Hand-over note: hire fleet visit

The customer hires out power to building sites, events and hospitals whose mains is down. They want a silenced diesel generator set in a weatherproof enclosure that a driver can drop off, connect and leave running unattended. They would take about 300 a year.

**Load.** Peak 250 kVA at power factor 0.8, 400/230 V, 50 Hz, in air up to 40 °C. It must run 7 hours at three-quarter load without refuelling.

**Connections.** One five-pole IEC 60309 outlet each of 16, 32, 63 and 125 A. For the full load, the site brings single-core 185 mm² rubber cables, one per pole, up to 33 mm across. They bend to no less than three diameters.

**Handling.** The truck's bed and the yard's racks allow 4.2 m long, 1.5 m wide and 2.2 m high when travelling. Dry mass should stay under 3.0 t. It is lifted full of fuel on one crane hook, without a spreader, or by a fork truck from the side, with blades 200 × 70 mm set 1,000 mm apart. Drivers also drag it over short distances with a shackle.

**Neighbours.** No more than 78 dB(A) at 7 m. It stands out in the rain.

**Safety.** The public walks past. Nobody may reach moving parts with a finger, even with a door open, or live bars without a tool. There must be an emergency stop outside.

**Service.** Filters, oil and coolant are looked after on site by one fitter.

**Price.** Their present supplier sets the mark. We need a works cost of about 38,000 euros.

Please tell me early if any of these fight each other.

The designer's answer:

250 kVA at 0.8 is 200 kW. I add a tenth and size the electrical side for 275 kVA: 275,000 / (1.732 × 400) = 397 A. Four poles at 1,500 rpm give 50 Hz. The engine must supply 200 kW, up to 17 kW of alternator loss and 9 kW for the cooling fan, so 226 kW. I buy an 8.9 litre six of 240 kW, which is 240,000 / 157 = 1,530 N m at the shaft.

## One line from intake to exhaust

Everything stands in one line: alternator at the intake end, then engine, fan, radiator and a discharge chamber. Air sweeps the cool electrical parts first and the hot engine after. A partition round the radiator stops hot air from coming back.

The charge air cooler stands in front of the radiator. Beside it, two cores 1,000 mm wide would need 2 m, and I have 1.5 m.

The silencer is 400 mm across, 450 over its lagging. On the roof it would bring the height to 1,970 + 450 = 2,420 mm, over the 2.2 m limit, so it goes into the discharge chamber. Laid lengthwise it is 1,050 mm over the lagging. With the same room for air before it, the set would grow by 600 mm to 4.3 m, over the 4.2 m limit. So it lies across.

For the alternator I weigh a two-bearing machine with an elastic coupling against a single-bearing one flanged to the engine. The first adds a bearing, a coupling and an alignment job. I take the second. A cast iron adaptor centres it on the SAE 1 housing, and three spring steel discs of 1.5 mm carry the torque to the SAE 14 flywheel. The rotor runs in a 320 mm bore with a gap of 2 mm.

The pair stands on four rubber mounts of 1,250 N/mm, 480 mm apart across the set. In steady running the bolted housings hold the torque between them. When the load drops suddenly, up to 1,530 N m reaches the mounts for a moment and loads each by 1,530 / 0.48 / 2 = 1,594 N, or 1.3 mm. The fan hub, 670 mm above the mounts, then moves 1.3 × 670 / 240 = 3.6 mm. The shroud belongs to the radiator and stays still, so I leave 18 mm round the blade tips.

Fuel could sit in an upright tank, 0.3 m thick, outside the intake end. But 345 kg there, 1.8 m from the hook, would shift the balance by 345 × 1.8 / 3,400 = 0.18 m between full and empty, and it would block the grilles. The tank therefore becomes the floor of the skid: 2,674 × 1,166 × 132 mm inside, 411 litres. The dip pipes stop 15 mm above the bottom, which leaves at most 365.

## Moving 5 m³/s quietly

Radiator and charge cooler shed about 140 kW. In 5 m³/s of air that is 140 / (5 × 1.1) = 25 K. The intake has 1,320 square holes of 25 mm, 0.81 m² in all, so air enters at 5 / 0.81 = 6.2 m/s. Sloping baffles behind the grilles break the line of sight and turn rain back. Foam 25 mm thick lines most of the plain sheet. The air and the exhaust leave upward through a grating in the roof.

The silencer has three chambers. Each baffle has fifteen 45 mm holes, 23,900 mm² against 11,500 in the pipe, so the baffles don't throttle it. The pipe grows about 6 mm between silencer and sliding shoe when 500 K hotter (1,078 × 0.000012 × 500). The shoe allows 10 mm, and a bellows takes the engine's movement.

## Hanging it from one hook

Slings from four corner eyes would lean on the canopy without a spreader. I split the roof instead and pass a steel arch through the gap, bolted to the skid with M16. The lift with a full tank is 33 kN. The beam is a 140 × 100 × 6 mm hollow section in S355, spanning 1,292 mm. As a simple beam it sees 33,000 × 1,292 / 4 = 10.7 kN m, about 128 MPa. The eye has 25 × 20 mm on each side of its hole, so 33 MPa.

Two tubes 250 × 100 × 5 mm cross the skid 1,000 mm apart and leave 240 × 90 mm for the blades. Rings thicken the towing holes at the rail ends.

## Sheet, castings and copper

Press tools for some thirty different sheet pieces would weigh heavily on 300 sets a year. The canopy is therefore laser cut and folded from 2 mm DC01 into trays, mostly 40 mm deep, then powder coated and bolted together. Sheet of 3 mm would add roughly 200 kg that I can't spare. The skid is welded from S235, mostly 3 to 6 mm. The alternator's shell is rolled from plate, welded, and bored out to a 6 mm wall. Only adaptor, end shield and the alternator's fan are sand cast, because their shapes would take many welded pieces.

Engine, radiator, fan, mounts, breakers, controller, sockets, latches and hinges are bought.

The main breaker is 400 A. Its load bars are 30 × 10 mm copper. At an 11 mm hole, 397 / 190 = 2.1 A/mm². The terminal links, 30 × 6 mm, reach 397 / 114 = 3.5 A/mm² at theirs. The site's cables enter M50 glands in an aluminium plate, because steel round a single phase would heat up. Each outlet has its own breaker, and the two small ones have earth-leakage trips. On building sites the 63 and 125 A ones need them too, at 500 mA or less. Both breaker rails are full, so a leakage relay with a sensing ring round each of these two feeders must trip the main breaker, and one leak then cuts the full load too.

## Building it

The skid and tank are welded and coated, then the cross beams with their mounts go in. Engine and alternator are coupled on the bench and lowered in as one. Radiator, guards, partition and exhaust follow, then cabinet and batteries. The arch and walls close round them, then sockets, roofs, end covers and doors.

## What is met and what isn't

- **250 kVA:** 226 of 240 kW on paper, but not yet shown at 40 °C. The engine breathes air from inside the canopy, warmer still, so its maker must confirm 226 kW at that temperature. At the full 275 kVA the sum is 246 kW, so that plate rating holds only if the engine's 240 kW is net of its fan.
- **40 °C:** to be tested. The radiator is rated at 50 °C, but its air has passed alternator and engine. The 400 A breaker carries 361 A at 250 kVA, and whether it holds that in a warm cabinet has to be tested too.
- **7 hours:** to be tested. At an estimated 43 L/h, 365 litres last 8.5 hours.
- **Unattended running:** to be tested. The controller reads oil pressure, coolant temperature and fuel level, and each shutdown has to be tried.
- **Outlets and cables:** all four outlets are fitted, but the 63 and 125 A ones can't go to building sites without their earth-leakage trips. For the cables, the M50 glands seal up to 35 mm, and the box behind them is 185 mm long for a 99 mm bend. Pulling in four of them is to be tested.
- **Size:** met. Length is 3,708 mm, width 1,326 over the hinges, and height 1,975 over the hatch screws. When running, the open rain flap reaches about 2,095.
- **Dry mass under 3.0 t:** missed. I specified 2,750 kg, but the pieces add up to about 3,020. With fluids the lift becomes 33.6 kN, 2% over my load case. The canopy must go to 1.5 mm sheet: at 200 kg per millimetre that saves about 100 kg, which gives 2,920 dry and 32.6 kN on the hook. Here the mass and noise limits fight each other, because thinner sheet lets more noise through. The leakage relay and a third rear door add a little again, so the first set has to be weighed.
- **One hook:** to be tested. At 128 and 33 MPa, beam and eye stay under the 345 MPa or so at which S355 yields. Those sums leave out the crane's jerk and the eye's weld on the beam's 6 mm wall, which must be worked out before release. Posts, feet, bolts and rails need a proof load too. I aim for a centre of mass within 0.15 m of the eye, and how level the set hangs has to be seen.
- **Forks:** blades fit. Balance between the tubes is to be tested.
- **Dragging:** rings fitted, to be tested.
- **78 dB(A):** to be tested. I expect about 75 with 2 mm sheet. Sheet of 1.5 mm stops up to 20 × log(2 / 1.5) = 2.5 dB less, so it could be 77.5.
- **Rain:** designed for IP23, to be tested.
- **Guards and live parts:** guard slots are 8 mm wide, and the fan's blades run about 35 mm behind theirs. Live bars lie behind screwed covers. The reach is to be checked with a test finger.
- **Emergency stop:** met. It is recessed in the socket side.
- **Service:** partly met. Oil filter, oil filler and one battery are behind doors, and coolant is under a roof hatch. Fuel filters, air cleaner and the second battery need a bolted panel off or a long arm. A third rear door, between the other two, must open on the fuel filters and air cleaner. Its jamb will stand before the air cleaner's edge, so whether the element comes out past it has to be tried. Coolant is filled from a platform step beside the set, never from on top of the roof.
- **38,000 euros:** not costed. Folded panels without press tools, the rolled shell and the single-bearing alternator serve it. Parts and hours must be priced before release, leakage relay and third door included.

One more weak spot: the slot wedges and the rotor's V blocks and lacing ring are listed as G10 laminate beside class H windings. They must be ordered in the 180 °C grade, EP GC 308, or the winding has to run cooler.

The model that follows doesn't have the changes I call for above yet. Its release waits for all of them: without the earth-leakage trips people could be hurt, and the noise test depends on the thinner sheet.

design.py (build123d, millimetres) builds the pieces and their assembly, and ends with product, the parts list, where each made piece names the folder of its shop programs. Its other words: bodies: what moves as one, the first standing still; joins: how the copies of a body hold; joints: a tree, each at 0 in the pose drawn; stops: copies that meet at the end of a range; couples: gears, screws, belts and cables; followers: pushed along until they touch; order: each copy with the way it comes from, and how far; show: about six seconds of the product at work; yearly: how many are made in a year; spec: the ratings, loads, sizes and flows of such a product; drives: what moves each axis; harnesses: wires and cables with their ends, holds and runs, cut to length. Part 1 of 10:

FILE: design.py
"""Silent canopy diesel generator set, 275 kVA, 400 V, 50 Hz. x runs from the air intake to the discharge end; the sockets face -y."""

import math
from itertools import groupby, pairwise

from build123d import *


def both(half, middle=0):
    return middle - half, middle + half


def on_circle(radius, angle, centre=(0, 0)):
    return centre[0] + radius * math.cos(math.radians(angle)), centre[1] + radius * math.sin(math.radians(angle))


def bolt_circle(d, count, start=0, centre=(0, 0)):
    return [on_circle(d / 2, start + 360 * k / count, centre) for k in range(count)]


def row(count, pitch, middle=0):
    return [middle + (k - (count - 1) / 2) * pitch for k in range(count)]


def grid(us, vs):
    return [(u, v) for u in us for v in vs]


# ================================================================ sizes

LENGTH, WIDTH, HEIGHT = 3600, 1300, 1970  # without the bumper straps
SIDE = WIDTH / 2
DECK = 420  # top of the skid
SHEET = 2  # canopy and cabinet sheet, bent to an inside radius of one thickness
BEND = 2 * SHEET  # outside radius of such a bend
THROUGH = both(SHEET + 1)  # a cut through one sheet

# Fasteners, by thread size
PITCH = {4: 0.7, 5: 0.8, 6: 1, 8: 1.25, 10: 1.5, 12: 1.75, 16: 2, 20: 1.5}
CLEAR = {4: 4.5, 5: 5.5, 6: 6.6, 8: 9, 10: 11, 12: 13.5, 16: 17.5}
FLATS = {5: 8, 6: 10, 8: 13, 10: 16, 12: 18, 16: 24}
HEX_HEAD = {6: 4, 8: 5.3, 10: 6.4, 12: 7.5, 16: 10}
HEX_NUT = {5: 4.7, 6: 5.2, 10: 8.4, 12: 10.8}
FLANGE_HEAD = {6: (14.2, 6.6), 8: (18, 8.1), 10: (21.8, 9.2)}  # across, high
BUTTON_HEAD = {4: (7.6, 2.2), 6: (10.5, 3.3)}
CONICAL_WASHER = (23, 3)
CLINCH = {4: (5.4, 7.9, 2), 6: (8.7, 11, 4), 8: (10.5, 12.7, 5.5), 10: (14, 17.4, 7.5)}  # hole, body, height
RIVET_HOLE = {3: 3.1, 5: 5.1}
GLANDS = {20: (24, 27, 11.5), 25: (30, 31, 16.6), 32: (38, 35, 21), 40: (48, 44, 27), 50: (58, 52, 35)}  # flats, height, seal as tightened
GLAND_PLAY, GLAND_THREAD, GLAND_NUT = 0.3, 10, 6
PALM = {5: 1, 6: 2, 10: 5, 12: 5}  # room for a cable lug under a head or nut
STUD_COLLARS, STUD_L = {"Weld stud": 2, "Weld pillar": 27}, 12  # a pillar lifts its lug clear of a lining
CONDUIT_D, CLIP_EYE, TIE_BASE = 16.6, (19, 10.5), (20, 5)  # a clip's eye: beside its bolt, above its seat; a base: across, high

# Skid
RAIL_T, RAIL_W = 5, 67
BAY = SIDE - RAIL_W  # half the room between the rails
CAP_T, CAP_LIP = 4, 283  # the lip hangs down to this height
RAIL_H = DECK - CAP_T
RAMP, BUMPER, BUMPER_TOP, STRAP_T, STRAP_W = 55, 54, 358, 6, 70
TOW_X, TOW_Z, TOW_HOLE, TOW_RING, TOW_RING_T = 70, 64, 52, 86, 8
RIB_XS, RIB_T, RIB_NOTCH, RIB_NOTCH_Z = (403, 1458, 1715, 3080), 5, 54, 165
FORK_XS, FORK_W, FORK_H, FORK_T, FORK_Z, FORK_SLANT = (1090, 2090), 250, 100, 5, 10, 20
END_T, END_LOW, END_FLANGE = 4, 174, 50
CABLE_WINDOW, CABLE_WINDOW_AT, FLAP_SCREW_AT, CURTAIN_T = (190, 135), (-460, 326), (-245, 366), 3
EARTH_AT = 248, 192
RAIL_BOND_XS, RAIL_BOND_Z, BEAM_BOND_AT = (330, 1150, 2430), 385, (430, -55)  # earthing bolts in the rails and in a cross beam
DRAIN_PORT_XS, DRAIN_PORT_Z, DRAIN_PORT_TAIL = (1836, 2360), 266, 36  # oil and coolant leave through the rear rail
PAN_T, PAN_X, PAN_Z = 3, 40, FORK_Z + FORK_H
TANK_XS, TANK_TOP = (400, 3080), 248  # 410 litres of room
TANK_BAFFLE_XS = (1090, 1740, 2400)
FILLER_AT, FILLER_D, FILLER_BORE, FILLER_H = (1900, 470), 76, 68, 260
SENDER_AT, DIP_ATS, VENT_AT = (1780, 470), ((1680, 400), (1680, 470)), (1960, 380)
FUEL_PIPE, FUEL_WALL, DIP_L, DIP_FOOT, DIP_COLLAR, VENT_BEND = 12, 1.5, 165, PAN_Z + 18, (20, 12), 25
VENT_RUN = ((0, 0, -PAN_T - 3), (0, 0, 330), (-80, 0, 330), (-80, 0, 275))
DRAIN_AT, DRAIN_D = (470, 480), 20
RAIN_HOLE, RAIN_HOLE_IN = 20, 40  # in the corners of the floor pan, outside the tank
TIE_BAR_X, TIE_BAR, TIE_BAR_T, TIE_BAR_FOOT, TIE_BAR_YS = 960, (20, 700, 20), 3, 30, row(3, 280)  # wide, long, clear height
SENDER_BOSS, DRAIN_BOSS, BOSS_PITCH, BOSS_H, FILLER_THREAD = (60, 36), (40, DRAIN_D), 1.5, 14, (2, 20)  # outside, thread; pitch, length
BEAM_XS, BEAM_W, BEAM_H, BEAM_T, BEAM_TOP = (792, 2112), 130, 95, 6, 350
CHEEK_T, CHEEK_W, CHEEK_ZS, BEAM_BOLT_X, BEAM_BOLT_ZS = 12, 200, (249, 385), 80, (267, 360)
MOUNT_Y, MOUNT_D, MOUNT_H, MOUNT_PLATE, MOUNT_BOSS = 240, 100, 60, 4, (30, 24)  # the bell's tapped boss: across, deep
MOUNT_EAR, MOUNT_BOLTS = 15, grid([0], both(78))  # the cup's flange: radius of its ears, bolts
MOUNT_WALL, MOUNT_SKIRT, MOUNT_PLAY = 3, 40, 3  # cup and bell meet after so much travel sideways
BEARER_XS, BEARER_W, BEARER_H, BEARER_T, BEARER_BOLT = (2580, 3300), 220, 60, 4, (70, 400)
STAND_XS, STAND_YS, STAND_T, STAND_BOLT_YS = (405, 872), (-565, -340), 4, (-545, -360)  # under the cabinet
CARRIER_T, CARRIER_XS, CARRIER_LOW = 5, (385, 848), 165  # the webs of the cabinet's bracket and stand
TROUGH, TROUGH_Y = (330, 106, 168), -508  # the closed way of the load cables: long, wide, high
TROUGH_MOUTH, TROUGH_NOTCH = (76, 55), (34, 10)  # the mouth flares: long, wider by; the notch lies under the bracket's flange
LOAD_BOX, LOAD_BOX_AT, LOAD_BOX_T = (185, 212, 242), (-446, 289), 3  # room for cables 33 across to turn at three diameters: long, wide, high
LOAD_WAY, LOAD_WAY_AT = (146, 140), (-476, 323)  # through the bracket
LOAD_PLATE, LOAD_WINDOW, LOAD_PLATE_SCREWS = (198, 226, 3), (156, 206), grid(both(89), both(80))
LOAD_GLANDS = {50: grid(both(40), (-58, 22)), 32: [(0, 79)], 25: [(56, 79)]}  # phases and neutral, 185 mm2 H07RN-F; the load's earth; the skid's
PLINTH_AT, PLINTH, PLINTH_T = (1600, -435), (740, 270, 35), 4  # under the batteries
BATTERY, BATTERY_PITCH, BATTERY_BOLT_Y = (353, 175, 190), 370, 112
POSTS = {"minus": (30 - BATTERY[0] / 2, 17.9), "plus": (BATTERY[0] / 2 - 30, 19.5)}  # x, across the foot
POST_Y, POST_Z, POST_BARREL = 30 - BATTERY[1] / 2, BATTERY[2] - 22, (24, 40)  # a clamp's barrel: beside the post, high

# Canopy
SEAMS = (0, 343, 978, 1562, 1720, 2463, LENGTH)
CORNER_W, SHORT_BAY, MIDDLE_W, POST_W, LONG_BAY, FAR_W = (b - a for a, b in pairwise(SEAMS))
_, SHORT_BAY_X, MIDDLE_X, POST_X, LONG_BAY_X, _ = ((a + b) / 2 for a, b in pairwise(SEAMS))
EAVES, WALL_TOP, ROOF_KNEE = 1870, 1902, 1906
ROOF_CHAMFER = HEIGHT - ROOF_KNEE
WALL_H = WALL_TOP - DECK
FLANGE, LIP, BOLT_IN = 40, 20, 24  # depth of the panels, width of a door's rebate, bolt line behind the face
LIP_BACK = FLANGE + BEND
LINING, LINING_GAP, LINING_NOTCH = 25, 6, 90
DOOR_GAP = 3
SHORT_OPENING, LONG_OPENING = (DECK, 1512), (523, 1667)  # heights of the door openings
END_OPENING, END_HALF, END_LIP = (572, 1815), 428, 46
CORNER_LEG = SIDE - END_HALF
PLUG_Y, PLUG_PITCH, PLUG_HOLE = 398, 573, 25
SHORT_SEAM_ZS, LONG_SEAM_ZS, POST_SEAM_ZS, END_SEAM_ZS = (1570, 1830), (472, 1720, 1830), (472, 1150, 1720), (496, 1890)
CORNER_FEET, MIDDLE_FEET, SILL_FEET, FAR_FEET, END_FEET, LEG_FOOT = (110, 270), both(200), both(250), (110, 560, 1020), both(280), 130
FOOT_XS = (*CORNER_FEET, *(MIDDLE_X + x for x in MIDDLE_FEET), *(LONG_BAY_X + x for x in SILL_FEET), *(LENGTH - x for x in FAR_FEET))
FOOT_YS = (*END_FEET, *both(SIDE - LEG_FOOT))
SKIRT_Z = 1887
CORNER_SCREWS, SHORT_SCREWS, MIDDLE_SCREWS, LONG_SCREWS, FAR_SCREWS = (20, 290), row(3, 264), row(3, 235), row(3, 315), row(4, 340, 565)
SKIRT_XS = (*CORNER_SCREWS, *(SHORT_BAY_X + x for x in SHORT_SCREWS), *(MIDDLE_X + x for x in MIDDLE_SCREWS),
            *(LONG_BAY_X + x for x in LONG_SCREWS), *(LENGTH - x for x in FAR_SCREWS))
CORNER_STUD, FAR_STUD = (82, 918), (LENGTH - 2878, 636)  # bonding screws

# Grilles: (columns, rows) of square holes
MESH, MESH_PITCH, MESH_R = 25, 30, 3
CORNER_GRILLE, CORNER_GRILLE_X, CORNER_GRILLE_ZS = (8, 7), 175, row(3, 427, 1051)
SHORT_GRILLE, LONG_GRILLE, HEADER_GRILLE_Z = (16, 4), (18, 4), 1759
END_GRILLE, END_GRILLE_PITCH, END_GRILLE_ZS = (23, 5), 185, (791, 1388)  # in two pairs
DOOR_GRILLE, DOOR_GRILLE_Z, DOOR_GRILLE_SHIFT = (14, 6), 824, 55
# Sloping baffles behind the grilles: wide, long, angle to the wall
CORNER_BAFFLE, END_BAFFLE, DOOR_BAFFLE, SHORT_LOUVRE, LONG_LOUVRE = (252, 260, 30), (704, 400, 20), (434, 230, 25), (494, 60, 40), (554, 60, 40)
LOUVRE_PITCH = 50  # two louvres, one above the other, stop rain up to 60 degrees from upright

# Lifting arch and roof
POST_T, POST_FOOT_T, LIFTING_PAD_T, POST_BOLT_X, POST_BOLT_IN = 4, 10, 15, 35, 36
ARCH_TOP, ARCH, ARCH_T = EAVES - SHEET, (140, 100), 6
EYE_T, EYE_HOLE, EYE_R = 20, 50, 50
ROOF_XS = ((0, SEAMS[3]), (SEAMS[4], LENGTH))
BOW_XS, BOW, BOW_HALF = ((520, 1040), (2100, 2460)), (50, 25), 570
HATCH_X, HATCH, HATCH_HOLE, HATCH_SCREW = 2605, 190, 140, 78
OUTLET_X, OUTLET_CELLS, OUTLET_LAP = 3120, (11, 32), 10  # the air leaves through a grating under the roof, which laps over its edge
GRATING_MESH, GRATING_BAR, LEDGE, LEDGE_T, LEDGE_HALF = (66, 33), (25, 2), 30, 3, 584
GRATING = [cells * mesh + GRATING_BAR[1] for cells, mesh in zip(OUTLET_CELLS, GRATING_MESH)]
TAIL_AT, TAIL_WINDOW, TAIL_WINDOW_AT = (BEARER_XS[1], 300), (4, 6), (3.5, 9)  # the window and its middle, in cells of the grating

# Doors
DOOR_DEEP, SEAL_SQUEEZE = 32, 2
DOOR_SWING = 180
HINGE_IN, HINGE_OUT, HINGE_H, HINGE_LEAF, KNUCKLE, KNUCKLE_H, HINGE_PIN = 110, 7, 76, 3, 12, 40, 6  # from the door's ends; axis before the wall
LEAF_RIVETS, STRAP_RIVETS = grid([-17], both(27)), (*grid([21], both(10)), (63, 0))
LATCH_IN, LATCH_PAN, LATCH_RIVETS, LATCH_PIVOT, LATCH_SWING = 77, (68, 96, 22), grid((-46, 38), both(52)), (22, 8), 18  # pan's middle from the seam
LOCK_X, LOCK_D = -55, 38
LATCH_FINGER, SLAM_BOLT, SLAM_OVER, SLAM_TRAVEL = 41, (14, 18), 9, 13  # the bolt: thick, high; behind the rebate
SLAM_YS = LIP_BACK + 0.05, LIP_BACK + 0.05 + SLAM_BOLT[0]
WINDOW, WINDOW_Z, GLASS_T, GLASS_LAP = (316, 226), 1285, 4, 12
STIFFENER, STIFFENER_UP = (50, 26), 100
DOOR_STUD_IN, DOOR_STUD_Z, JAMB_STUD_Z = 70, 1130, 900  # for the earth lead
BOND_LOOP = ((15, 130, 980), (30, 54, 1050))  # its slack: from the seam, behind the wall, height

# Socket panel
SOCKET_BOX, SOCKET_BOX_Z = (161, 622, 112), 938  # wide, high, deep
BEZEL, BEZEL_SCREWS = (218, 680), grid(both(95), row(4, 218))
# IEC 60309, five poles, by amps: height, lid ring, rise above the floor, flange, plug shroud outside and inside, pin circle, pin, depth
SOCKETS = {16: (1160, 82, 54, 76, 56.1, 48.8, 26.5, 5, 37), 32: (1027, 94, 64, 84, 63.4, 55.6, 30.3, 6, 45),
           63: (888, 104, 92, 106, 69.5, 61.5, 36.5, 8, 67), 125: (717, 120, 100, 116, 81.5, 72.5, 42.5, 10, 71)}
BACK_BOX, BACK_BOX_GLAND_Y, BACK_LID_SCREWS = (153, 614, 135), 37, grid(both(63), row(3, 270))  # over the terminals
SOCKET_GLANDS, BACK_BOX_BOND_AT = {16: 20, 32: 25, 63: 32, 125: 40}, (70, -280)
SOCKET_KEYWAYS = {16: 5.5, 32: 7, 63: 6.5, 125: 6.5}  # depth beyond the shroud
SOCKET_FLANGE_T, SOCKET_SCREW_IN, LID_T, LID_SWING = 5, 8, 16, 95
STOP_Z, STOP_SHROUD, STOP_CUP, STOP_DEEP, STOP_SCREWS, STOP_TRAVEL = 1500, 108, 88, 42, grid(both(41), both(41)), 5
PANEL_HOLE, LEGEND_D, LEGEND_T = 22.3, 66, 1
RATING, RATING_Z, RATING_T, RATING_RIVETS = (178, 162), 1741, 1, grid(both(82), both(74))

# Alternator: four poles, 250 kVA prime, class H. x counts from the engine's housing face
AXIS_HIGH = 270  # above the mounts
SAE_X, AXIS_Z = 1150, BEAM_TOP + MOUNT_H + AXIS_HIGH
SAE_BORE, SAE_CIRCLE, SAE_FLANGE, SAE_BOLTS = 511.2, 530.2, 553, 12  # SAE housing 1
DISC_RECESS, DISC_CIRCLE, DISC_FLOOR, DISC_BOLTS = 466.7, 438.15, 25.4, 8  # SAE flywheel 14
DISC_T, DISCS, DISC_PILOT, HUB_CIRCLE, HUB_BOLTS, CLAMP_RING_T = 1.5, 3, 100, 158, 8, 6
HUB_FACE, HUB_BACK, HUB_D, HUB_FLANGE, HUB_FLANGE_T, HUB_PILOT_L = DISC_FLOOR - DISCS * DISC_T, -52, 130, 190, 28, 8
SHELL_XS, SHELL_BORE, SHELL_T = (-790, -170), 540, 6
SHELL_D = SHELL_BORE + 2 * SHELL_T
RING_D, RING_T, RING_CIRCLE, RING_BOLTS, CAST_FLANGE = 600, 16, 576, 8, 14
BARREL_D, BARREL_BORE, OUTLET_WINDOW_XS, SCREEN_T, SCREEN_W, SCREEN_ARC, SCREEN_ANGLES = 500, 480, (-140, -32), 1.5, 124, 174, (-83, 0, 83)
SCREEN_SCREW_ANGLES, SPIGOT, SPIGOT_PLAY = [a + half for a in SCREEN_ANGLES for half in (0, 180)], 6, 0.1
CORE_X, CORE_L, LAMINATION, STATOR_BORE, AIR_GAP, SHRINK, LEAD_IN = -480, 400, 0.5, 320, 2, 0.06, 1.5
YOKE_D, LANDS, LAND_W = 496, 12, 30  # the core stands in the shell on lands, and cooling air passes between them
SHELL_INLET_X, SHELL_INLET_L, SHELL_INLET_ANGLES = -724, 72, [a for side in both(38, 270) for a in row(18, 3.4, side)]  # slots in the shell's underside
BAFFLE_XS, BAFFLE_EYE = (-163, -156), 330  # the adaptor's web before the fan's blades; the rotor passes its eye
SLOTS, SLOT, SLOT_LIP, WEDGE_T, WEDGE_L, OVERHANG = 48, (40.8, 11.8), 2, 2, CORE_L + 10, 80  # slot: deep, wide
POLES, POLE_W, SHOE_W, SHOE_UNDER, FIELD_BUILD = 4, 100, 176, 124, 36
LINER_T, LINER_L, POLE_WRAP_T, COIL_EYE, COIL_GAP = 0.4, CORE_L + 16, 0.5, CORE_L + 16, 7.5  # aramid paper between copper and iron
POLE_ROOT, V_BLOCK_RS, V_BLOCK_L, V_BLOCK_XS, V_BLOCK_THREAD = 76, (129, 144), 60, both(100), 14  # radii between two poles
LACING_RING, LACING_T, COIL_TAILS = 28, 6, ((20, 98), (20, 110))  # long, thick; y and z of a coil's start and finish
COIL_END = -COIL_EYE / 2 - POLE_WRAP_T - FIELD_BUILD
SUPPORT_D, SUPPORT_L = 14, COIL_EYE + 2 * FIELD_BUILD + LACING_RING / 2
SUPPORT_ATS = grid(row(3, 30), [SHOE_UNDER + SUPPORT_D / 2])
STATOR_SHRINK, DOWEL, DOWEL_ATS = 0.1, (12, 24), grid(both(100), (15, 195))  # across, long; x from the core's middle, angle
DOWEL_HOLE, DOWEL_POINT, DOWEL_GRIP = DOWEL[1] + 1, 0.3 * DOWEL[0], 0.06  # the ridges beside the pin's grooves are so much over its hole
DAMPER_D, DAMPER_PLATE_T = 8, 3
DAMPER_L, DAMPER_ATS = CORE_L + 2 * DAMPER_PLATE_T + 4, [on_circle(149, a) for k in range(POLES) for a in row(4, 13, 360 * k / POLES)]
BEARING_SEAT = 70.01  # 70 k5
SHAFT_STEPS = ((18, 80), (HUB_BACK, 85), (-160, 100), (CORE_X + CORE_L / 2, 90), (-765, 84), (-880, BEARING_SEAT), (-917, 0))  # from x, diameter
KEY, KEY_SEATS, KEYWAY_DEEP = (56, 22, 14), ((-17, 80), (-122, 85), (-340, 90)), 9  # at x, in diameter
KEY_R, KEYWAY_RISE, CENTRE_DEEP = KEY[1] / 2 - 0.1, KEY[2] - KEYWAY_DEEP + 0.4, 7
ALT_FAN_XS, ALT_FAN_D, ALT_FAN_T, ALT_FAN_HUB, ALT_FAN_BLADES = (-160, -85), 450, 8, 62, 12
EXCITER_X, EXCITER_L, EXCITER_ROTOR_D, EXCITER_D, EXCITER_SLOTS, EXCITER_POLES, EXCITER_SEAT = -830, 50, 190, 300, 24, 8, SHAFT_STEPS[4][1]
EXCITER_GAP, EXCITER_NECK, EXCITER_EYE_R, EXCITER_BUILD, EXCITER_COIL_ZS = 0.6, 30, 3, 15, (104, 127)
EXCITER_COIL_END, EXCITER_TAIL_Z = EXCITER_L / 2 + EXCITER_EYE_R + EXCITER_BUILD, 122  # the tails leave at a coil's outer edge, away from the rotor
RECTIFIER_X, RECTIFIER_D, RECTIFIER_T, DIODE_PLATE_T = -765, 180, 10, 5
DIODE_ATS, DIODE_PLATE_SCREWS = bolt_circle(140, 6), [on_circle(70, a) for a in (-30, 30, 150, 210)]
BEARING_X, BEARING, BEARING_CAP_T, BEARING_PLAY = -915, (70, 150, 35), 3, 0.03  # 6314; the crankshaft locates the rotor, so the outer ring slides
SHIELD_WALL_XS, BOSS_END, BOSS_D, CAP_CIRCLE, CAP_THREAD, INLET_CIRCLE = (-890, -878), -925, 194, 172, 12, 400
ALT_FOOT_X, ALT_FOOT_W, ALT_FOOT_YS, ALT_FOOT_T, FOOT_WEB_T = BEAM_XS[0] - SAE_X, 150, (170, 300), 12, 10
FOOT_BOND_AT, EDGE_GUARD_T = (255, -180), 2
BOX_XS, BOX_HALF, BOX_TOP, BOX_T, BOX_SCREWS = (-765, -405), 180, 440, 3, grid(both(140), both(165))
BOX_X, BOX_L = sum(BOX_XS) / 2, BOX_XS[1] - BOX_XS[0]
LEAD_WINDOW, LEAD_WINDOW_X, LUG_X, LUG_T = (60, 110), -725, -370, 12
BOARD, BOARD_X, BOARD_Z, BOARD_BEARER, BOARD_SCREW = (235, 290, 12), -547.5, 320, (25, 6), (100, 135)  # terminal board
BOARD_BEARER_L = BOX_L - 5 * BOX_T
LINK, LINK_STUD, LINK_ATS = (30, 70, 6), 20, list(zip(row(4, 55), row(4, 50)))  # N, L1, L2, L3
LINK_SEAT = 10  # the links lie on flange nuts, this far above the board
GLAND_PLATE, GLAND_PLATE_Z, GLAND_WINDOW, GLAND_PLATE_SCREWS = (265, 90, 3), 360, (221, 56), grid(both(122.5), both(35))
REGULATOR, REGULATOR_AT, REGULATOR_SCREWS = (135, 100, 28), (-680, 383), grid(both(57.5), both(40))

# Engine: six cylinders in line, 8.9 litres. x counts from its housing face, z from the crank axis
CYLINDER_XS, BLOCK_XS, SKIRT_HALF, DECK_HALF = row(6, 135, 565), (130, 1000), 170, 125
PAN_RAIL_Z, HEAD_ZS, GEAR_CASE_X = -90, (400, 520), 1030
ENGINE_FOOT_X, ENGINE_FOOT_T, ENGINE_FOOT_BOLTS = BEAM_XS[1] - SAE_X, 10, grid(both(22), (-55, 5))
GUSSET_T, GUSSET_XS = 8, both(43)
BELT_XS, BELT_T = (1068, 1096), 4
CRANK_PULLEY, FAN_PULLEY, CHARGER_PULLEY = (0, 0, 95), (0, 400, 85), (-260, 300, 35)  # y, z, radius
CHARGER_PIVOT, CHARGER_EAR, CHARGER_SWING = 90, 84, (-20, 14)  # below and above its axis; how far that moves along y to tighten and to slacken the belt
FAN_X, FAN_D, FAN_BLADES, FAN_PITCH, FAN_BOLT_CIRCLE = 1195, 760, 8, 30, 64
TURBO, TURBO_INLET_X, CHARGE_X, CHARGE_Y, CHARGE_TOP, RISER_X, RISER_FOOT = (-290, 540), 380, 460, 420, 650, 800, 640
WATER_OUT, WATER_IN = (950, -60, 640), (940, -300, 40)  # ends of the hose stubs
STARTER, INJECTION_PUMP, FUEL_FILTER_XS, OIL_FILTER_X = (-240, -30), (235, 230), (200, 320), 690
HOUSING_PAD_Z, PAD_BOLTS, BRACKET_T = 290, grid([85], both(45)), 5
PICKUP_X, PICKUP_ANGLE, PICKUP_GAP, RING_GEAR_R = 79, 45, 0.8, 252
OIL_SENDER_AT, HEAT_SENDER_AT = (520, -SKIRT_HALF, 110), (WATER_OUT[0], WATER_OUT[1] + 40, HEAD_ZS[1] + 25)
FUEL_INLET, FUEL_RETURN = (180, 330, 400), (880, 400, 250)  # ends of the hose stubs
STARTER_STUD_X, STARTER_STUDS = BLOCK_XS[0] + 190, grid(both(16, STARTER[0] - 10), [STARTER[1] + 84])  # terminals 30 and 50
BLOCK_EARTHS = (480, -20), (480, 40)  # x and z of the bolts for the battery's return and the harness
START_BOX, START_BOX_AT, START_BOX_EAR, START_BOX_BOLTS = (80, 60, 40), (402, -SKIRT_HALF, 66), 8, grid(both(50), [12])
CLEANER_X, CLEANER_D, CLEANER_YS, CLEANER_FOOT_Z, CLEANER_BOLTS = -40, 300, (-130, 310), 380, grid([-45], both(45))
TURBO_FEED_X, TURBO_DRAIN_X, TURBO_PAD, OIL_HEAD_ZS = 524, 546, 50, (250, 300)
HEATER_PORTS, HEATER_STUB = ((560, -40), (260, 50)), (16, 35)  # x and z, cold and warm; across, long
HEAT_SHIELD_XS, HEAT_SHIELD_Y, HEAT_SHIELD_ZS, HEAT_SHIELD_BOLTS = (565, 865), -400, (400, 630), grid((605, 715), [TURBO[1]])
BREATHER_D, BREATHER_X, BREATHER_Y, BREATHER_ZS = 22, 390, 225, (-160, 240)
OIL_DRAIN_AT, VALVE_THREAD, VALVE_BORE, VALVE_STEM = (690, 145, -305), (20, 12), 12, (22, 26)  # thread: across, long; the stem: beside the axis, from the seat

# Coolant heater and battery isolator, each on a stand on the tank; places count from the foot of its face
HEATER_STAND_AT, HEATER_STAND = (1330, 520), (300, 220)  # wide, high
HEATER, HEATER_AT, HEATER_OUT, HEATER_BOLTS = (90, 190), (80, 125), 55, grid(both(30), [0])  # across, high; x, z; its axis before the face
HEATER_BOX, HEATER_BOX_AT, HEATER_BOX_SCREWS = (80, 110, 75), (-90, 160), grid([0], both(40))
ISOLATOR_STAND_AT, ISOLATOR_STAND, ISOLATOR_Z = (2008, -500), (70, 400), 360
ISOLATOR_D, ISOLATOR_DEEP, ISOLATOR_SCREWS, ISOLATOR_STUDS = 52, 40, grid(both(24), both(24)), grid([0], both(15))

# Cooling and exhaust
FAN_Z = AXIS_Z + FAN_PULLEY[1]
RADIATOR_XS, RADIATOR_CORE, RADIATOR_TANK, RADIATOR_FRAME = (2470, 2700), (1000, 880), 120, 40
CHARGE_Z, TOP_HOSE_Z, BOTTOM_HOSE_Z, STUB = 1590, 1580, 575, 50
COOLANT_DRAIN_AT, OVERFLOW_D, OVERFLOW_RISE = (80, 300, -530), 12, 22  # on the radiator; above its top tank
AIR_D, CHARGE_D, WATER_D, HOSE_WALL, COUPLER_L, PIPE_GAP = 100, 76, 50, 5, 110, 24
BEAD, HUMP = (80, 4), 9  # at each end of a charge pipe or stub: across, long; the rise of a hose's hump
BEAD_BORE = CHARGE_D + 0.2  # of the ring that is welded on a pipe
CHARGE_WALL, CHARGE_BEND = 3, 135
SHROUD_DEEP, SHROUD_BOLTS = 110, grid(both(522), row(3, 380))
GUARD, GUARD_BOLTS = (87, 410, 820), grid([430], both(300))  # deep, half wide, high
GUARD_ROWS, GUARD_ROW_PITCH, GUARD_WEB = 5, 154, 14  # rows of slots; a rib lies behind each web between two rows
GUARD_FRAME, GUARD_POST_T, GUARD_RIB_T, GUARD_POST_Y, GUARD_NOTCH = 16, 8, 4, 78, 6  # depth of post and ribs; of the notches in the post
BELT_GUARD, BELT_GUARD_Z, BELT_GUARD_BOLTS = (84, 700), 850, grid([28], both(130))  # deep, high
GUARD_SLOT, GUARD_PITCH, HUB_ROOM, TIP_ROOM = 8, 10.5, 25, 18  # ISO 13857: slots of 8 lie 20 or more from what runs
BACK_GUARD_HALF, BACK_GUARD_ZS, BACK_GUARD_LAP = GUARD[1] + 10, (-190, CHARGER_PULLEY[1], 530), 24  # on the gear case; it parts at the middle height
BACK_GUARD_BOLTS = {"lower": grid(both(SKIRT_HALF - 11), (-60, 200)), "upper": grid((-110, 110, 220), [315])}
HOSE_HOLE, APRON_BOLT = 76, (22, 200)
CHARGER_HOLE, SLIDE_COVER, SLIDE_COVER_BOLTS = 148, (226, 196, 3), grid([CHARGER_PULLEY[0]], both(87, CHARGER_PULLEY[1]))  # the cover follows the charging alternator
STAY, STAY_T, STAY_Y, STAY_BOLT, STAY_LUG = 40, 4, 549, (50, 520), (90, 6)  # leg, thick, outer face; on the radiator's frame; wide, thick
STAY_Z = FAN_Z + RADIATOR_CORE[1] / 2 + RADIATOR_TANK + 10
REST_X, REST_TOP, REST_BOLT_X, SHOE, SHOE_BOLT_Y, SHOE_BUSH, SHOE_TRAVEL = 2200, 1688, 22, (80, 55, 6), 36, (12, 8.4, 6.3), 10  # the shoe: long, wide, thick
PARTITION_HALF, PARTITION_LAP, PARTITION_BOLT_YS = SIDE - FLANGE - 2, 40, (-500, 0, 500)
EXHAUST_D, EXHAUST_WALL, EXHAUST_BEND, EXHAUST_Z, LAGGING = 127, 3, 190, 1810, 20  # 5 inch tube, with welding bends of 1.5 D
EXHAUST_BORE = EXHAUST_D - 2 * EXHAUST_WALL
LAGGING_ENDS = 16, RADIATOR_XS[1] - SAE_X - RISER_X - 5  # up the riser, and along the pipe
EXHAUST_FLANGE, EXHAUST_FLANGE_T, EXHAUST_CIRCLE, BELLOWS_L, GASKET_T = 156, 10, 165, 230, 2  # the flanges are square
BELLOWS_TOP = AXIS_Z + RISER_FOOT + GASKET_T + BELLOWS_L
SILENCER_Z, SILENCER_D, SILENCER_L, SILENCER_T, SILENCER_BAFFLE_YS = 760, 400, 1000, 2, both(130)
SILENCER_END_T, SADDLE_T, SADDLE, JACKET = 3, 4, (100, 35), 25  # the saddle: half wide, web beside the bolts
BAFFLE_HOLE, BAFFLE_HOLES, PIPE_BRIDGE = 45, grid(row(5, 54), row(3, 54, 62)), (180, 3)  # the bridge under each pipe: wide, thick
SILENCER_INLET_Z, TAIL_TOP, FLAP_PIVOT, FLAP_SWING = 1060, 1945, (81, 4), 75

# Control cabinet
CABINET_X, CABINET_Y, CABINET, CABINET_RETURN, SHELF_Z = 640, -584, (510, 254, 1063), 22, 660  # front middle; wide, deep, high; heights from the deck
INSTRUMENT_DEEP, INSTRUMENT_H, INSTRUMENT_SWING = 20, 396, 100
INSTRUMENT_Z = DECK + CABINET[2] - DOOR_GAP - INSTRUMENT_H / 2
INSTRUMENT_SEAL, DRIP_OUT, DRIP_FRONT, DRIP_LIP = 15, 14, 18, 14  # the seal's width; the drip roof: beyond the walls, over the door, its edges
INNER_PIVOT, INNER_HINGE_ZS, CAM_LOCK_AT = (-CABINET[0] / 2 - 5, -2), both(140), (218, -115)
COVER_SCREWS = grid(both(CABINET[0] / 2 - 12), (40, SHELF_Z - 50))
GEAR_Y, GEAR_ZS, GEAR_T, BARRIER_T = 116, (50, 590), 4, 3
BREAKER_AT, BREAKER, POLE_PITCH, BREAKER_SCREWS, BREAKER_PAD, TOGGLE_SWING = (-95, 430), (140, 255, 110), 45, grid(both(22.5), both(90)), (113.5, 37), 30
BAR, BAR_END, BAR_PITCH, BAR_POST_Z, BAR_FOOT_Z, INSULATOR_H = (30, 10), 15, 30, 130, 50, 40
INSERT_DEEP = {8: 14, 10: 20}
POLE_NAMES = ("L1", "L2", "L3", "N")
NEUTRAL_X, CT_ZS, CT = -200, (252, 218, 252), (56, 66, 30)
STRAP_SEAT, BATTERY_STRAP_T = (40, 3), 3  # the recess across a battery: wide, deep
BATTERY_STRAP = BATTERY_BOLT_Y + 14, BATTERY[1] / 2 + 3.2, BATTERY[2] - STRAP_SEAT[1]  # half over the feet, half between the legs, clear height
RAIL_AT, DIN_ZS, DIN_L, DIN_SCREW, BRIDGE_H = 112, (320, 500), 236, 112.5, 52
MODULE, MODULE_HALF, MODULE_ENTRY = 17.8, 42.5, 28.5  # width of a pole, half the height, depth at which wires enter
WAYS = {63: (RAIL_AT - 4 * MODULE, DIN_ZS[1], MODULE), 32: (RAIL_AT, DIN_ZS[1], MODULE), 16: (RAIL_AT + 4 * MODULE, DIN_ZS[1], MODULE),
        125: (RAIL_AT + 3 * MODULE, DIN_ZS[0], 1.5 * MODULE)}  # the sockets' breakers, by amps: x, z, pitch of the poles
FEED_X, TAP, TAP_ZS, TAP_SPACER = RAIL_AT - 3 * MODULE, (18, 5), (180, 205, 230, 155), (18, 30)  # bars from L1, L2, L3 and N to those breakers
CHASSIS_POLES = [name for _, name in sorted(zip(TAP_ZS, POLE_NAMES), reverse=True)]  # L3, L2, L1, N from the left, as the nested bars arrive
EARTH_BAR, EARTH_BAR_ZS, EARTH_BAR_BOLT, EARTH_WAYS = (204, 25, 5), (85, 572), 90, row(5, 30)
MAIN_EARTH_XS, MAIN_EARTH_WAYS, LINK_SPACER_H = (-126, 102), {10: (-112, -64), 6: EARTH_WAYS[2:]}, INSULATOR_H - EARTH_BAR[2]
SUPPLY_BAR_T, SUPPLY_BAR_RISE, SUPPLY_LUG_OUT, VOLT_TAP, VOLT_TAP_UP = 8, 66.5, 38, (16, 44), 27  # from the breaker's upper pads
SUPPLY_AT, CLEAT, CLEAT_Z, CLEAT_BOLTS = (SAE_X + BOARD_X - CABINET_X, 175), (245, 30, 44), 140, grid(both(110), [0])  # the main cables: in the floor, on the back
CABINET_GLANDS = {125: (40, 70, 170), 63: (32, 210, 620), 32: (25, 148, 620), 16: (20, 90, 620),
                  "front": (25, 120, 715), "rear": (25, 70, 715), "stop": (20, 120, 1010), "heater": (20, 45, 780),
                  "site": (20, 60, 960), "remote": (20, 60, 1010)}  # in the right wall: size, y, z
SHELF_GROMMET_AT, GROMMET = (-225, 80), (25, 19)  # hole, bore
CONTROL_Y, CONTROL_ZS, CONTROL_RAIL_X, CONTROL_RAIL_ZS = 150, (690, 1030), -55, (780, 960)
CONTROL_DUCT_AT, CONTROL_DUCT_L, PLATE_TIES = (15, 860), 400, ((-210, 960, 90), (110, 705, 0), (110, 735, 0))  # x, z, turn
SITE_BREAKER_X = CONTROL_RAIL_X - 72
FUSE_XS, RELAY_XS, CHARGER_X = row(2, MODULE, CONTROL_RAIL_X - 36.3), row(2, 27, CONTROL_RAIL_X + 8.5), CONTROL_RAIL_X + 71.5
# The ways of the terminal strip: shunt trip, sensing, the customer's, the engine's two sides, the stop button, the coolant heater
STRIP = "alarm 0V L1 L2 L3 N I1 I2 I3 I0 SL SN PE remote B+ 0V crank D+ oil oil_low PE return heat too_hot fuel speed+ speed- rack+ rack- control stop MN ML".split()
TERMINAL_PITCH, STRIP_HALF = 6.2, 24
WALL_TIES, DOOR_TIE_AT = ((-1, 50, 790), (-1, 40, 420), (1, 100, 900)), (-205, 60)  # side, y, z; from the controller
CASE_STUD_AT, INNER_STUD_AT, HEATER_STUD_AT, HEATER_TIES = (40, 1000), (-228, -70), (45, 870), grid([35], (560, 310, 60))
GOVERNOR, GOVERNOR_AT, GOVERNOR_SCREWS = (140, 96, 28), (155, 960), grid(both(63), both(41))

# Instrument door: places from the middle of the controller, as seen from the front
CONTROLLER_Z, CONTROLLER, CONTROLLER_CUT, CONTROLLER_DEEP = 1326, (216, 158, 9), (184, 137), 34
PLUG_ROWS = ((53, 56, 8, 7.62), (1, 56, 5, 5.08), (-47, 56, 8, 5.08), (51, -56, 12, 5.08), (-20, -56, 11, 5.08), (-59, -56, 3, 5.08))  # x, y, ways, pitch
CIRCUIT, CIRCUIT_ZS, PLUG_MOUTH, USB_AT = (179, 132), (-16, -14.4), -31, (-75, -57)  # the board that carries the plugs
SOLDER_JOINTS = *grid(both(2.5, 14), [-55]), *grid(both(2.5, -73), [57])
CLIP_ZS, CLIP_SCREW_X, CLIP_SCREW_L = (-28, -20), 103, 32
ROCKER_AT, SOUNDER_AT, SELECTOR_AT, SELECTOR_DEEP, SELECTOR_SCREW_L = (166, 2), (-168, 52), (-160, -45), 45, 25
DUCT, DUCT_WALL, DUCT_X, DUCT_Z, DUCT_SLOT, DUCT_SLOT_PITCH = (25, 45), 1.5, 133, 113, 6.5, 12  # wide, high
DUCT_NECK, DUCT_COVER_T, DUCT_SKIRT, DUCT_BARB = 3, 1, 7, 0.7
TOP_DUCT_XS, BOTTOM_DUCT_XS, SIDE_DUCT_ZS = (-215, 146), (-160, 140), both(DUCT_Z - DUCT[0] / 2 - 0.5)


# ---------------------------------------------------------------- sketches and features
# A sketch across x has y and z as its axes, one across y has x and z, one across z has x and y.

WAY = {"x": (1, 0, 0), "y": (0, 1, 0), "z": (0, 0, 1), "-x": (-1, 0, 0), "-y": (0, -1, 0), "-z": (0, 0, -1)}
SIGNS = (-1, 1)


def outline(*corners):
    """A face through corners (u, v), rounded where a corner is (u, v, radius)."""
    turn = sum(a[0] * b[1] - a[1] * b[0] for a, b in pairwise([*corners, corners[0]]))
    with BuildSketch() as face:
        Polygon(*[c[:2] for c in corners[::1 if turn > 0 else -1]], align=None)
        for u, v, radius in (c for c in corners if len(c) == 3):
            fillet(face.vertices().sort_by_distance((u, v, 0))[0], radius)
    return face.sketch


def symmetric(*corners, about=0):
    """An outline from the corners on one side of its upright middle line."""
    return outline(*corners, *[(2 * about - c[0], *c[1:]) for c in reversed(corners)])


def folded(*corners, t=SHEET, r=None):
    """Bent sheet seen on edge: one face runs through the corners and the metal lies to its left. r, or a corner's third number, is the inside radius."""
    points = [Vector(*c[:2]) for c in corners]
    lefts = [(b - a).normalized().rotate(Axis.Z, 90) for a, b in pairwise(points)]
    face, back = [], []
    for corner, point, before, after in zip(corners, points, [lefts[0], *lefts], [*lefts, lefts[-1]]):
        inner = point + (before + after) * (t / (1 + before.dot(after)))
        radius, turn = corner[2] if len(corner) == 3 else r or t, before.cross(after).Z
        radii = [(), ()] if abs(turn) < 1e-6 else [(radius + t,), (radius,)][::1 if turn > 0 else -1]
        face.append((point.X, point.Y, *radii[0]))
        back.append((inner.X, inner.Y, *radii[1]))
    return outline(*face, *reversed(back))


def circles(d, *centres, bore=0):
    with BuildSketch() as face:
        with Locations(*(centres or [(0, 0)])):
            Circle(d / 2)
            if bore:
                Circle(bore / 2, mode=Mode.SUBTRACT)
    return face.sketch


def rectangles(wide, high, *centres, r=0):
    with BuildSketch() as face:
        with Locations(*(centres or [(0, 0)])):
            if r:
                RectangleRounded(wide, high, r)
            else:
                Rectangle(wide, high)
    return face.sketch


def hexagons(flats, *centres):
    with BuildSketch() as face:
        with Locations(*(centres or [(0, 0)])):
            RegularPolygon(flats / 2, 6, major_radius=False)
    return face.sketch


def around(count, sketch, start=0):
    """The sketch repeated round the origin."""
    with BuildSketch() as face:
        with PolarLocations(0, count, start):
            add(sketch)
    return face.sketch


def prism(axis, span, sketch, mode=Mode.ADD):
    """Extrudes a sketch along an axis, between two coordinates."""
    start, end = sorted(span)
    plane = {"x": Plane.YZ.offset(start), "y": Plane.XZ.offset(-start), "z": Plane.XY.offset(start)}[axis]
    extrude(plane * sketch, amount=end - start, dir=WAY[axis], mode=mode)


def cut(axis, span, sketch):
    prism(axis, span, sketch, Mode.SUBTRACT)


def block(xs, ys, zs, mode=Mode.ADD):
    with Locations(tuple(sum(span) / 2 for span in (xs, ys, zs))):
        Box(*(abs(b - a) for a, b in (xs, ys, zs)), mode=mode)


def turned(axis, *corners, at=(0, 0, 0), mode=Mode.ADD):
    """Revolves corners (along, radius) about an axis through a point."""
    plane = Plane(at, x_dir=WAY[axis], z_dir=WAY["y" if axis[-1] == "z" else "z"])
    revolve(plane * outline(*corners), Axis(at, WAY[axis]), mode=mode)


def pipe(d, bore, radius, *points):
    """Sweeps a tube through points, with bends of one radius."""
    with BuildLine() as path:
        FilletPolyline(*points, radius=radius)
    sweep(Plane(points[0], z_dir=Vector(points[1]) - Vector(points[0])) * circles(d, bore=bore), path.line)


# ---------------------------------------------------------------- standard fasteners


def shank(d, length):
    turned("z", (0, 0), (0, d / 2), (0.6 - length, d / 2), (-length, d / 2 - 0.6), (-length, 0))


def flanged_hexagon(d, high):
    across = FLANGE_HEAD[d][0]
    turned("z", (0, 0), (0, across / 2), (1.2, across / 2), (2.4, FLATS[d] / 2 - 0.2), (2.4, 0))
    prism("z", (0, high), hexagons(FLATS[d]))


def make_hex_bolt(d, length):
    with BuildPart() as bolt:
        prism("z", (0, HEX_HEAD[d]), hexagons(FLATS[d]))
        shank(d, length)
    return bolt.part


def conical_washer():
    across, high = CONICAL_WASHER
    turned("z", (0, 0), (0, across / 2), (high - 0.5, across / 2), (high, FLATS[10] / 2 - 0.2), (high, 0))


def make_terminal_bolt(length):
    """M10, with a captive conical washer; the origin lies under the washer."""
    high = CONICAL_WASHER[1]
    with BuildPart() as bolt:
        conical_washer()
        prism("z", (high, high + HEX_HEAD[10]), hexagons(FLATS[10]))
        shank(10, length - high)
    return bolt.part


def make_terminal_nut():
    """M10, with a captive conical washer; the origin lies under the washer."""
    high = CONICAL_WASHER[1]
    with BuildPart() as nut:
        conical_washer()
        prism("z", (high, high + HEX_NUT[10]), hexagons(FLATS[10]))
        Hole(5)
    return nut.part


def make_flange_bolt(d, length):
    with BuildPart() as bolt:
        flanged_hexagon(d, FLANGE_HEAD[d][1])
        shank(d, length)
    return bolt.part


def make_button_screw(d, length):
    across, high = BUTTON_HEAD[d]
    with BuildPart() as screw:
        turned("z", (0, 0), (0, across / 2), (0.45 * high, across / 2, 0.5 * high), (high, 0.24 * across), (high, 0))
        cut("z", (0.4 * high, high), hexagons(0.62 * d))
        shank(d, length)
    return screw.part


def make_pan_screw(d, length):
    across, high = 1.8 * d, 0.7 * d
    with BuildPart() as screw:
        turned("z", (0, 0), (0, across / 2), (high, across / 2, high / 2), (high, 0))
        cut("z", (0.3 * high, high), around(4, rectangles(0.6 * d, 0.2 * d, (0.2 * d, 0))))  # cross recess
        shank(d, length)
    return screw.part


def make_cap_screw(d, length):
    with BuildPart() as screw:
        prism("z", (0, d), circles(1.7 * d))
        cut("z", (d / 2, d), hexagons(0.8 * d))
        shank(d, length)
    return screw.part


def make_hex_nut(d):
    with BuildPart() as nut:
        prism("z", (0, HEX_NUT[d]), hexagons(FLATS[d]))
        Hole(d / 2)
    return nut.part


def make_flange_nut(d):
    with BuildPart() as nut:
        flanged_hexagon(d, d)
        Hole(d / 2)
    return nut.part


def make_clinch_nut(d):
    hole, body, high = CLINCH[d]
    with BuildPart() as nut:
        turned("z", (-0.9, d / 2), (-0.9, hole / 2), (0, hole / 2), (0, body / 2), (high, body / 2), (high, d / 2))
    return nut.part


def make_rivet(d, grip):
    rim, high = 0.875 * d, 0.6 * d
    with BuildPart() as rivet:
        turned("z", (high, 0), (high, rim, 0.95 * high), (0, rim), (0, d / 2), (-grip, d / 2), (-grip, rim), (-grip - high, rim, 0.95 * high), (-grip - high, 0))
    return rivet.part


def make_ring(d, bore, high):
    """Washers, sleeves and straight lengths of tube."""
    with BuildPart() as ring:
        prism("z", (0, high), circles(d, bore=bore))
    return ring.part

def make_gland(size):
    flats, high, seal = GLANDS[size]
    with BuildPart() as gland:
        prism("z", (0, 6), hexagons(flats))
        prism("z", (0.4 * high, 0.75 * high), hexagons(flats))
        turned("z", (-GLAND_THREAD, 0), (-GLAND_THREAD, size / 2), (0.4 * high, size / 2), (0.4 * high, flats / 2 - 0.3), (high, flats / 2 - 0.3, 5), (high, 0))
        cut("z", (-GLAND_THREAD, high), circles(seal))
        cut("z", (-GLAND_THREAD, high / 2), circles(size - 5))
    return gland.part


def make_gland_nut(size):
    with BuildPart() as nut:
        prism("z", (0, GLAND_NUT), hexagons(GLANDS[size][0] + 2))
        Hole(size / 2)
    return nut.part


def make_gland_plug(size):
    """Shuts a gland until the site's cable takes its place."""
    _, high, seal = GLANDS[size]
    with BuildPart() as plug:
        turned("z", (high / 2, 0), (high / 2, seal / 2), (high, seal / 2), (high, seal / 2 + 1.5), (high + 2, seal / 2 + 1.5), (high + 2, 0))
    return plug.part


def make_grommet():
    hole, bore = (d / 2 for d in GROMMET)
    with BuildPart() as grommet:
        turned("z", (3, bore), (3, hole + 3, 2), (0, hole + 3), (0, hole), (-SHEET, hole), (-SHEET, hole + 1.2), (-SHEET - 3, hole - 0.5), (-SHEET - 3, bore))
    return grommet.part


def make_weld_stud(collar):
    with BuildPart() as stud:
        turned("z", (0, 0), (0, 7), (collar, 7), (collar, 3), (collar + STUD_L, 3), (collar + STUD_L, 0))
    return stud.part


def make_conduit_clip():
    """A rubber-lined P-clip; the origin lies under its bolt, and the conduit runs along x."""
    with BuildPart() as clip:
        prism("z", (0, 2), rectangles(15, CLIP_EYE[0] + 9, (0, CLIP_EYE[0] / 2 - 4.5), r=2))
        prism("x", both(7.5), circles(2 * CLIP_EYE[1] - 0.4, CLIP_EYE))
        cut("x", both(7.5), circles(CONDUIT_D, CLIP_EYE))
        cut("z", (0, 2), circles(CLEAR[6]))
    return clip.part


def make_tie_base():
    """The bundle runs along x, and the tie passes under the bridge."""
    across, high = TIE_BASE
    with BuildPart() as base:
        prism("z", (0, 1.5), rectangles(across, across, r=2))
        prism("z", (1.5, high), rectangles(10, 8))
        block(both(2.5), both(4), (1.5, high - 1.5), Mode.SUBTRACT)
    return base.part


def make_hose_clip(bore):
    with BuildPart() as clip:
        prism("z", both(6), circles(bore + 1.6, bore=bore))
        block((bore / 2 + 0.4, bore / 2 + 10), both(10), both(7))  # worm housing
        prism("y", (10, 16), hexagons(7, (bore / 2 + 5.5, 0)))
    return clip.part


# ---------------------------------------------------------------- skid


def rail(rear):
    """The origin lies on the floor under the canopy's corner; y points inward."""
    web, slope = (RAIL_W - RAIL_T, RAIL_W), RAMP + STRAP_T * math.sqrt(2)
    nose, foot = STRAP_T - BUMPER, 2 * RAIL_T
    with BuildPart() as part:
        prism("x", (slope, LENGTH - slope), folded((0, 0), (RAIL_W, 0), (RAIL_W, RAIL_H), t=RAIL_T))
        prism("y", web, symmetric((slope - foot, foot), (nose, slope - nose, 8), (nose, CAP_LIP), (END_T, CAP_LIP), (END_T, RAIL_H), about=LENGTH / 2))
        for x in FORK_XS:  # the windows run through the bend
            block(both(FORK_W / 2 + 0.2, x), (RAIL_W - foot - 1, RAIL_W), (0, PAN_Z), Mode.SUBTRACT)
        cut("y", web, circles(TOW_HOLE, (TOW_X, TOW_Z), (LENGTH - TOW_X, TOW_Z)))
        cut("y", web, circles(CLEAR[12], *grid([x + s * BEAM_BOLT_X for x in BEAM_XS for s in SIGNS], BEAM_BOLT_ZS)))
        cut("y", web, circles(6, *grid(RAIL_BOND_XS[::2] if rear else RAIL_BOND_XS, [RAIL_BOND_Z])))  # tapped M6
        if rear:
            cut("y", web, circles(DRAIN_D, *grid(DRAIN_PORT_XS, [DRAIN_PORT_Z])))  # tapped M20 x 1.5
            mirror(about=Plane.XZ, mode=Mode.REPLACE)
        else:
            cut("y", web, circles(CLEAR[12], EARTH_AT))
    return part.part


def make_front_rail():
    return rail(rear=False)


def make_rear_rail():
    return rail(rear=True)


def rail_cap(rear):
    with BuildPart() as part:
        prism("x", (END_T, LENGTH - END_T), folded((RAIL_W, 0), (0, 0), (0, CAP_LIP - DECK), t=CAP_T))
        cut("z", (-CAP_T, 0), circles(8, *grid(FOOT_XS, [BOLT_IN])))  # tapped M8
        cut("z", (-CAP_T, 0), circles(CLEAR[16], *grid(both(POST_BOLT_X, POST_X), [POST_BOLT_IN])))
        if rear:
            mirror(about=Plane.XZ, mode=Mode.REPLACE)
    return part.part


def make_front_rail_cap():
    return rail_cap(rear=False)


def make_rear_rail_cap():
    return rail_cap(rear=True)


def make_rail_rib():
    web = RAIL_W - RAIL_T
    with BuildPart() as part:
        prism("x", both(RIB_T / 2), outline((0, RAIL_T), (web - 8, RAIL_T), (web, RAIL_T + 8), (web, RAIL_H), (CAP_T + 8, RAIL_H),
                                            (CAP_T, RAIL_H - 8), (CAP_T, CAP_LIP), (0, CAP_LIP)))
        cut("x", both(RIB_T / 2), circles(RIB_NOTCH, (web, RIB_NOTCH_Z)))  # lashing eye
    return part.part


def make_towing_ring():
    return make_ring(TOW_RING, TOW_HOLE, TOW_RING_T)


def make_bumper_strap():
    with BuildPart() as part:
        prism("y", both(STRAP_W / 2), folded((0, BUMPER_TOP), (-BUMPER, BUMPER_TOP, 22), (-BUMPER, RAMP + BUMPER, 8), (RAMP, 0), t=STRAP_T))
    return part.part


def make_lifting_pad():
    with BuildPart() as part:
        block(both(62), (10, RAIL_W - RAIL_T), (-LIFTING_PAD_T, 0))
        cut("z", (-LIFTING_PAD_T, 0), circles(16, *grid(both(POST_BOLT_X), [POST_BOLT_IN])))  # tapped M16
    return part.part


def make_fork_tube():
    short = SIDE - FORK_H * math.tan(math.radians(FORK_SLANT))
    with BuildPart() as part:
        prism("y", both(SIDE), rectangles(FORK_W, FORK_H, r=2 * FORK_T))
        cut("y", both(SIDE), rectangles(FORK_W - 2 * FORK_T, FORK_H - 2 * FORK_T, r=FORK_T))
        prism("x", both(FORK_W), symmetric((SIDE, -FORK_H / 2), (short, FORK_H / 2)), Mode.INTERSECT)
    return part.part


def skid_end(window):
    low, lip, bend = END_LOW - DECK, CAP_LIP - DECK, 2 * END_T
    with BuildPart() as part:
        prism("y", both(BAY - END_T), folded((END_FLANGE, 0), (0, 0), (0, lip), t=END_T))
        prism("y", both(BAY), folded((0, -bend - 2), (0, low), (END_FLANGE, low), t=END_T))
        for s in SIGNS:  # ears close the rail caps
            block((0, END_T), (s * BAY, s * SIDE), (lip, 0))
        cut("z", (-END_T, 0), circles(8, *grid([BOLT_IN], FOOT_YS)))  # tapped M8
        if window:
            cut("x", (0, END_T), rectangles(*CABLE_WINDOW, (CABLE_WINDOW_AT[0], CABLE_WINDOW_AT[1] - DECK), r=20))
            cut("x", (0, END_T), circles(CLEAR[6], (FLAP_SCREW_AT[0], FLAP_SCREW_AT[1] - DECK)))
    return part.part


def make_cable_end_plate():
    return skid_end(window=True)


def make_far_end_plate():
    return skid_end(window=False)


def make_cable_curtain():
    wide, high = CABLE_WINDOW
    with BuildPart() as part:
        prism("x", (0, CURTAIN_T), rectangles(wide + 30, high + 24, r=5))
        cut("x", (0, CURTAIN_T), rectangles(3, high - 10, *grid(row(5, 32), [0])))  # slits that the load cables push through
    return part.part


def make_floor_pan():
    half, high = LENGTH / 2 - PAN_X, END_LOW - PAN_Z
    with BuildPart() as part:
        prism("y", both(BAY), folded((-half, high), (-half, 0), (half, 0), (half, high), t=PAN_T))
        cut("z", (0, PAN_T), circles(DRAIN_D + 2, (DRAIN_AT[0] - LENGTH / 2, DRAIN_AT[1])))
        cut("z", (0, PAN_T), circles(RAIN_HOLE, *grid(both(half - RAIN_HOLE_IN), both(BAY - RAIN_HOLE_IN))))
    return part.part
